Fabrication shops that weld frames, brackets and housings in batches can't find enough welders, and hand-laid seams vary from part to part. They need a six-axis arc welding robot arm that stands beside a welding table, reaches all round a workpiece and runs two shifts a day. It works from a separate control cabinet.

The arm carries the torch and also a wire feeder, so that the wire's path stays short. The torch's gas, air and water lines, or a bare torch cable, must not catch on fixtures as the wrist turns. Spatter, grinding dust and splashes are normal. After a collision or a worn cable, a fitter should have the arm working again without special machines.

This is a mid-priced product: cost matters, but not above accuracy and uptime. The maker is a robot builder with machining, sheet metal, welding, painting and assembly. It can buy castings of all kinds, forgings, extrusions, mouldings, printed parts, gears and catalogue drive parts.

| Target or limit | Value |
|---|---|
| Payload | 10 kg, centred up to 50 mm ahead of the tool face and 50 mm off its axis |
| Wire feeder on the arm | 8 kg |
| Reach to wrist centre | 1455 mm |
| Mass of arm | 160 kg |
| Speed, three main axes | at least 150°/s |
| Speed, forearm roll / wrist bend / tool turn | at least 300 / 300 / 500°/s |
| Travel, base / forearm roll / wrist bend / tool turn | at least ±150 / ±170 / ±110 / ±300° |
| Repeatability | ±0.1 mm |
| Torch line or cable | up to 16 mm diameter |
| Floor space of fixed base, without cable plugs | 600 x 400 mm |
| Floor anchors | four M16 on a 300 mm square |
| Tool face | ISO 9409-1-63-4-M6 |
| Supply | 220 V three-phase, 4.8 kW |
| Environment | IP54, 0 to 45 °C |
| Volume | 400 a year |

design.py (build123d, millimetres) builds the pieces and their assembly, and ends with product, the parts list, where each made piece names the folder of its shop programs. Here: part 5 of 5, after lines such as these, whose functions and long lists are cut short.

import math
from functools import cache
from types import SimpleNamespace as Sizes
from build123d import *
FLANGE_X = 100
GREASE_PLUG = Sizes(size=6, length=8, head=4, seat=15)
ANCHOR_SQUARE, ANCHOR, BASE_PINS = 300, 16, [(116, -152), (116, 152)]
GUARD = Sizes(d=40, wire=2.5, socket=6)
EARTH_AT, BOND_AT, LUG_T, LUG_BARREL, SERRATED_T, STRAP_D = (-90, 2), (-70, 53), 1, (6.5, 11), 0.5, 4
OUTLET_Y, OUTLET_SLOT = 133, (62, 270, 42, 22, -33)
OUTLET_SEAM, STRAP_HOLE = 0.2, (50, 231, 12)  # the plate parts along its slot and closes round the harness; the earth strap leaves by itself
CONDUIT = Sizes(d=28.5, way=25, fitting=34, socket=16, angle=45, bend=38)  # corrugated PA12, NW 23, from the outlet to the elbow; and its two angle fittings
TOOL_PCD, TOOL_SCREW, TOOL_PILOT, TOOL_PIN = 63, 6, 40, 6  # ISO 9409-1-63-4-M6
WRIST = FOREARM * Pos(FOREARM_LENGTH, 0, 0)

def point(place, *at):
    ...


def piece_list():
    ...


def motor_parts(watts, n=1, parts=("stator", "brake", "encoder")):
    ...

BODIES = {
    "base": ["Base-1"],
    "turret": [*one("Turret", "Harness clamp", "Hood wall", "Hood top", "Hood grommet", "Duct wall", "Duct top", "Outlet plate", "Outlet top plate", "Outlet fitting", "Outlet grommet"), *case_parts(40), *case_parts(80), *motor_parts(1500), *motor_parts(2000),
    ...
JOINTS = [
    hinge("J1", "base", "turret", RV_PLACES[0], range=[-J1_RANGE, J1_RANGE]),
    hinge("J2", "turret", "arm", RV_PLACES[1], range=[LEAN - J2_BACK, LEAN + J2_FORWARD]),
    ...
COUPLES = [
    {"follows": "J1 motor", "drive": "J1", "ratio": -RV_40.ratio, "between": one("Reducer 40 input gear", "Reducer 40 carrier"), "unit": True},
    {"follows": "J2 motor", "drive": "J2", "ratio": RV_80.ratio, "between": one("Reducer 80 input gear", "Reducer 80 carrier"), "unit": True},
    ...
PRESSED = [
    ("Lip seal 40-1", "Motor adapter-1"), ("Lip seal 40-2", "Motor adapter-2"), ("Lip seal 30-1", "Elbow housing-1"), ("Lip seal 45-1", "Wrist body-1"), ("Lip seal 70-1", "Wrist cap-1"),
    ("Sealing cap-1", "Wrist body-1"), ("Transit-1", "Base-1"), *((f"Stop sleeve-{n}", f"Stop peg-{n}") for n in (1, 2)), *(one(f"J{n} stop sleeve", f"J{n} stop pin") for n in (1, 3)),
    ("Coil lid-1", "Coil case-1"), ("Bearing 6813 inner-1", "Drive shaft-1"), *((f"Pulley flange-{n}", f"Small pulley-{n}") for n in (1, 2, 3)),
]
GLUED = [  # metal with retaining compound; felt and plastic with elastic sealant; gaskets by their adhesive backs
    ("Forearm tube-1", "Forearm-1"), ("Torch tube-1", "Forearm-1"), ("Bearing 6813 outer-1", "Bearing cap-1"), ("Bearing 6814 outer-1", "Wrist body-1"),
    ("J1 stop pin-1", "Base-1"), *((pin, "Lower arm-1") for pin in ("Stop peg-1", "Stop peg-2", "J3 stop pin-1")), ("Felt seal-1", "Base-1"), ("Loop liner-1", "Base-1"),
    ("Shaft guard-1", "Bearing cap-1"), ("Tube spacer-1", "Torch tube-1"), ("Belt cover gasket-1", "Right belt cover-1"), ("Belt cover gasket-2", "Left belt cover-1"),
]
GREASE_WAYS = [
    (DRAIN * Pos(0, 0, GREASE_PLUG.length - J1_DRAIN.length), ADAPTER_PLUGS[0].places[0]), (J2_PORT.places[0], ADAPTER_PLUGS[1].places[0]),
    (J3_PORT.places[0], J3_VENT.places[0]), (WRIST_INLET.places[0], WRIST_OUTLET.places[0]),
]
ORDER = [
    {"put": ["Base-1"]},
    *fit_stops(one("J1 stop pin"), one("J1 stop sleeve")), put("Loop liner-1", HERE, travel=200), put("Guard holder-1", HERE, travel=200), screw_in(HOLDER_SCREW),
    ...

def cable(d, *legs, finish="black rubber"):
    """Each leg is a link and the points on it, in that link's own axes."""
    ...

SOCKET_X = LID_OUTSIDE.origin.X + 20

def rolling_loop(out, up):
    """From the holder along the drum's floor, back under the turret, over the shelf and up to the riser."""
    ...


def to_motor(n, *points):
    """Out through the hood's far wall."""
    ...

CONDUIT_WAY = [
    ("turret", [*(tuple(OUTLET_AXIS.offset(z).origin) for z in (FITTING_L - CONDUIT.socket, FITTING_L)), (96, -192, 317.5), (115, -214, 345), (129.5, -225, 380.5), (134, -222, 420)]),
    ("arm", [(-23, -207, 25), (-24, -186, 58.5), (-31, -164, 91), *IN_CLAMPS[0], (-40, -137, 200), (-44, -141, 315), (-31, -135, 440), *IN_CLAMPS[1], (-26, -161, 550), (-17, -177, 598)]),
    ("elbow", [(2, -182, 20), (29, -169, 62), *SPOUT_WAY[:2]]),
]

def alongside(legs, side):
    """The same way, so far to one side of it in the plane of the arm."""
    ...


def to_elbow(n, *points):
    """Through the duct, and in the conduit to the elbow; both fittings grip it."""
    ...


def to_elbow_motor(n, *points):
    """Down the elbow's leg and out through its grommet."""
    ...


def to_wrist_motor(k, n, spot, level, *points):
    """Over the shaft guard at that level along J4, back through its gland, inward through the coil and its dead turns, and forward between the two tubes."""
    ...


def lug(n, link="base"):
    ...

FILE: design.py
# The cabinet is left out. It holds the main breaker, the six drives, the brake relays, the safety relay and the supplies, and reaches the arm by two plugs.
# Rails: 220 V three-phase from each drive, 4.8 kW from the mains for all; 24 V 3 A, fused, for the brakes; 5 V 1.2 A for the encoders; 3.6 V from the battery board.
# Socket-1 (16 A a pin without pause) carries motors, brakes and earth; Socket-2 carries the six RS-485 encoders, and takes up their battery line.
#   J1       drive 1: 8.3 A rated, 15 A peak; brake relay 1: 0.8 A         own cables, 4 x 1.5 + 2 x 0.5 mm2 and 3 x 2 x 0.2 mm2
#   J2       drive 2: 11.2 A, 20 A peak; brake relay 2: 0.8 A              the same
#   J3       drive 3: 5.5 A, 12 A peak; brake relay 3: 0.5 A               arm cables to the two junctions, then 4 x 1 + 2 x 0.3 mm2
#   J4       drive 4: 2.6 A, 7.8 A peak; brake relay 4: 0.3 A              the same, then 4 x 0.5 + 2 x 0.2 mm2
#   J5, J6   drive 5, 6: 1.6 A, 4.8 A peak; brake relay 5, 6: 0.3 A        the same, then 6 x 0.3 mm2 between the tubes
# Every cable has a polyurethane sheath. Only inside the closed drum is it left off: there the fine-stranded cores lie loose in greased braid, in the spring guard,
# and the thickest roll at 20 core diameters. From the turret to the elbow the cables run in the conduit. The moving turns of J4's coil bend no lead under 6 of its diameters.
# Panel and base each have an earth screw of their own; turret, elbow and forearm are earthed by their motors' earth cores, and the lower arm by a strap across J2.
# Wrist and flange hold no electric part; the torch stands on its own insulating mount.
# Each drive guards its motor against overload by its current and by the temperature that the encoder reports.
# The stop buttons on cabinet and pendant open two channels of the safety relay, which cuts the drives and the 24 V, so that the brakes close.
CABLES = [
    to_motor(0, (-88, 124, 254), (-42, 134, 280), (-10, 104, 320), (0, 89, 350), (0, 88, 359.5)),
    to_motor(1, (-84, 106, 238), (-44, 114, 256), (22, 114, 312), (38, 84, 380), (28, 68, 410), (10, 66, 416.5)),
    to_motor(2, (-102, 130, 247), (-40, 162, 254), (110, 180, 290), (210, 200, 338), (249, 201.5, 405), (250, 201.5, 431)),
    to_motor(3, (-98, 130, 233), (-44, 172, 242), (104, 200, 290), (194, 234, 346), (226, 244.5, 412), (227, 244.5, 435)),
    to_elbow(0, (128, -117.5, 131.5), (171, -119, 174)),
    to_elbow(1, (120, -117.5, 140), (138, -119, 166), (150, -119, 199.5)),
    to_elbow_motor(0, (136, 96, 40), (106, 126, 18), (78.5, 129.5, 9)),
    to_elbow_motor(1, (134, 110, 48), (96, 156, 16), (65, 162, 4.5)),
    to_elbow_motor(2, (176, 98, 76), (228, 120, 132), (245, 121, 179.5)),
    to_elbow_motor(3, (172, 96, 84), (236, 136, 146), (246, 142, 198), (245, 128, 211)),
    to_wrist_motor(1, 0, (4, 6), 164, (314, -18, -3), (322, -32, 16), (331, -36, 38), (343.6, -35, 45)),
    to_wrist_motor(0, 1, (-8, 2), 172, (311, -17, 3), (316, -31, 36), (326, -35, 63), (342, -35, 69)),
    to_wrist_motor(0, 2, (-3, 7), 178, (310, -14, 6), (319, -16, 22), (316, -15, 46), (314, -8, 68), (334, 12, 93), (372, 30, 92), (392, 35, 62), (402, 35, 48), (416.4, 35, 45)),
    to_wrist_motor(1, 3, (-4, 6), 162, (307, -11, 10), (314, -9, 26), (310, -5, 52), (313, 4, 74), (334, 24, 93), (376, 38, 93), (402, 35, 75), (418, 35, 69)),
    cable(4, ("base", [(SOCKET_X, 70, 60), (SOCKET_X + 6, 70, 60), (SOCKET_X + 22, 77, 78), (SOCKET_X + 4, 83.5, 96.5), lug(1)]), finish="yellow plastic"),
    cable(4, ("base", [(SOCKET_X, 72, 49), (SOCKET_X + 6, 72, 49), (SOCKET_X + 32, 80, 42), (SOCKET_X + 46, 100, 52), (SOCKET_X + 40, 102, 100), (SOCKET_X + 22, 92, 132), (SOCKET_X + 30, 68, 133), lug(2)]), finish="yellow plastic"),
    cable(STRAP_D, ("turret", [lug(3, "turret"), (76, -113, 254), (58, -117, 234), *((STRAP_HOLE[0], -OUTLET_Y - y, STRAP_HOLE[1]) for y in (-4, 6)), (62, -156, 240), (84, -166, 270)]),
          *alongside([("turret", CONDUIT_WAY[0][1][2:]), ("arm", CONDUIT_WAY[1][1][:1])], (CONDUIT.d + STRAP_D) / 2), ("arm", [(-4, -174, 80), (6, -156, 102), (10, -138, 111), lug(4, "arm")]), finish="yellow plastic"),
    cable(CONDUIT.d, *CONDUIT_WAY, finish="black plastic"),  # the conduit
    cable(GUARD.d, *rolling_loop(0, 0), finish="steel"),  # the spring guard
    cable(3, ("base", [(SOCKET_X + 2, -38, 126), (SOCKET_X + 8, -38, 126), (SOCKET_X + 22, -18, 128), (SOCKET_X + 8, 2, 131), (SOCKET_X, 2, 131)]), finish="red plastic"),
]

if __name__ == "__main__":
    product = {
        "name": "Six-axis arc welding robot arm, 10 kg at 1455 mm",
        "yearly": 400,
        "pieces": piece_list(),
        "bodies": BODIES,
        "joins": [*([a, b, "press"] for a, b in PRESSED), *([a, b, "glue"] for a, b in GLUED), ["Hood top-1", "Hood wall-1", "weld"], ["Duct top-1", "Duct wall-1", "weld"], ["Lead tie-1", "Torch tube-1", "tie"]],
        "joints": JOINTS,
        "couples": COUPLES,
        # Each rating is the lower of the reducer's own and of motor torque x ratio x efficiency; J4's is set in its drive, under both.
        # At full stretch with 10 kg, J2 holds 595 and J3 200 N m; a wire feeder of 8 kg on the elbow makes that 670 and 225, and the brief's load centre 676 and 231, which is 88 and 94 % of their ratings.
        "drives": [
            {"joint": "J1", "by": motor_parts(1500, 1, ("stator", "rotor")), "rated": 412, "peak": 1029, "speed": 175, "brake": True},
            {"joint": "J2", "by": motor_parts(2000, 1, ("stator", "rotor")), "rated": 770, "peak": 1370, "speed": 175, "brake": True},
            {"joint": "J3", "by": motor_parts(1000, 1, ("stator", "rotor")), "rated": 245, "peak": 600, "speed": 185, "brake": True},
            {"joint": "J4", "by": motor_parts(400, 1, ("stator", "rotor")), "rated": 43, "peak": 92, "speed": 330, "brake": True},
            {"joint": "J5", "by": motor_parts(200, 1, ("stator", "rotor")), "rated": 22, "peak": 56, "speed": 360, "brake": True},
            {"joint": "J6", "by": motor_parts(200, 2, ("stator", "rotor")), "rated": 20, "peak": 36, "speed": 600, "brake": True, "with": "J5"},
        ],
        "tools": [{"on": "Tool flange-1", "at": point(WRIST, FLANGE_X, 0, 0), "payload_kg": 10}],
        "carries": [{"on": ["Tool flange-1"], "newtons": 98}, {"on": ["Elbow housing-1"], "newtons": 78}],
        "cables": CABLES,
        "order": ORDER,
        "show": [
            {"move": {"J1": -40, "J2": 50, "J3": 5, "J5": 55}, "seconds": 1.4},
            {"move": {"J1": -30, "J2": 66, "J3": 0, "J4": 35, "J5": 50, "J6": -180}, "seconds": 0.8},
            {"move": {"J1": 30, "J2": 66, "J3": 0, "J4": -35, "J5": 50, "J6": 190}, "seconds": 2.2, "steady": True},
            {"move": {"J1": 45, "J2": 35, "J3": -30, "J4": -110, "J5": -60, "J6": 0}, "seconds": 1},
            {"move": {"J1": 0, "J2": 0, "J3": 0, "J4": 0, "J5": 0, "J6": 0}, "seconds": 1.2},
        ],
        "stands": False,
        "mounted": ["Base-1"],
        "spec": {
            "grams": 160000, "volts": 220, "watts": 4800, "ip": 54,
            "mates": [["Tool flange-1", f"PCD {TOOL_PCD}"], ["Base-1", f"holes {ANCHOR_SQUARE}"]],
            "flows": [{"of": "grease", "bar": 0.3, "in": point(inlet, 0, 0, -GREASE_PLUG.length - 2), "out": point(outlet, 0, 0, -GREASE_PLUG.length - 2)} for inlet, outlet in GREASE_WAYS],
        },
    }
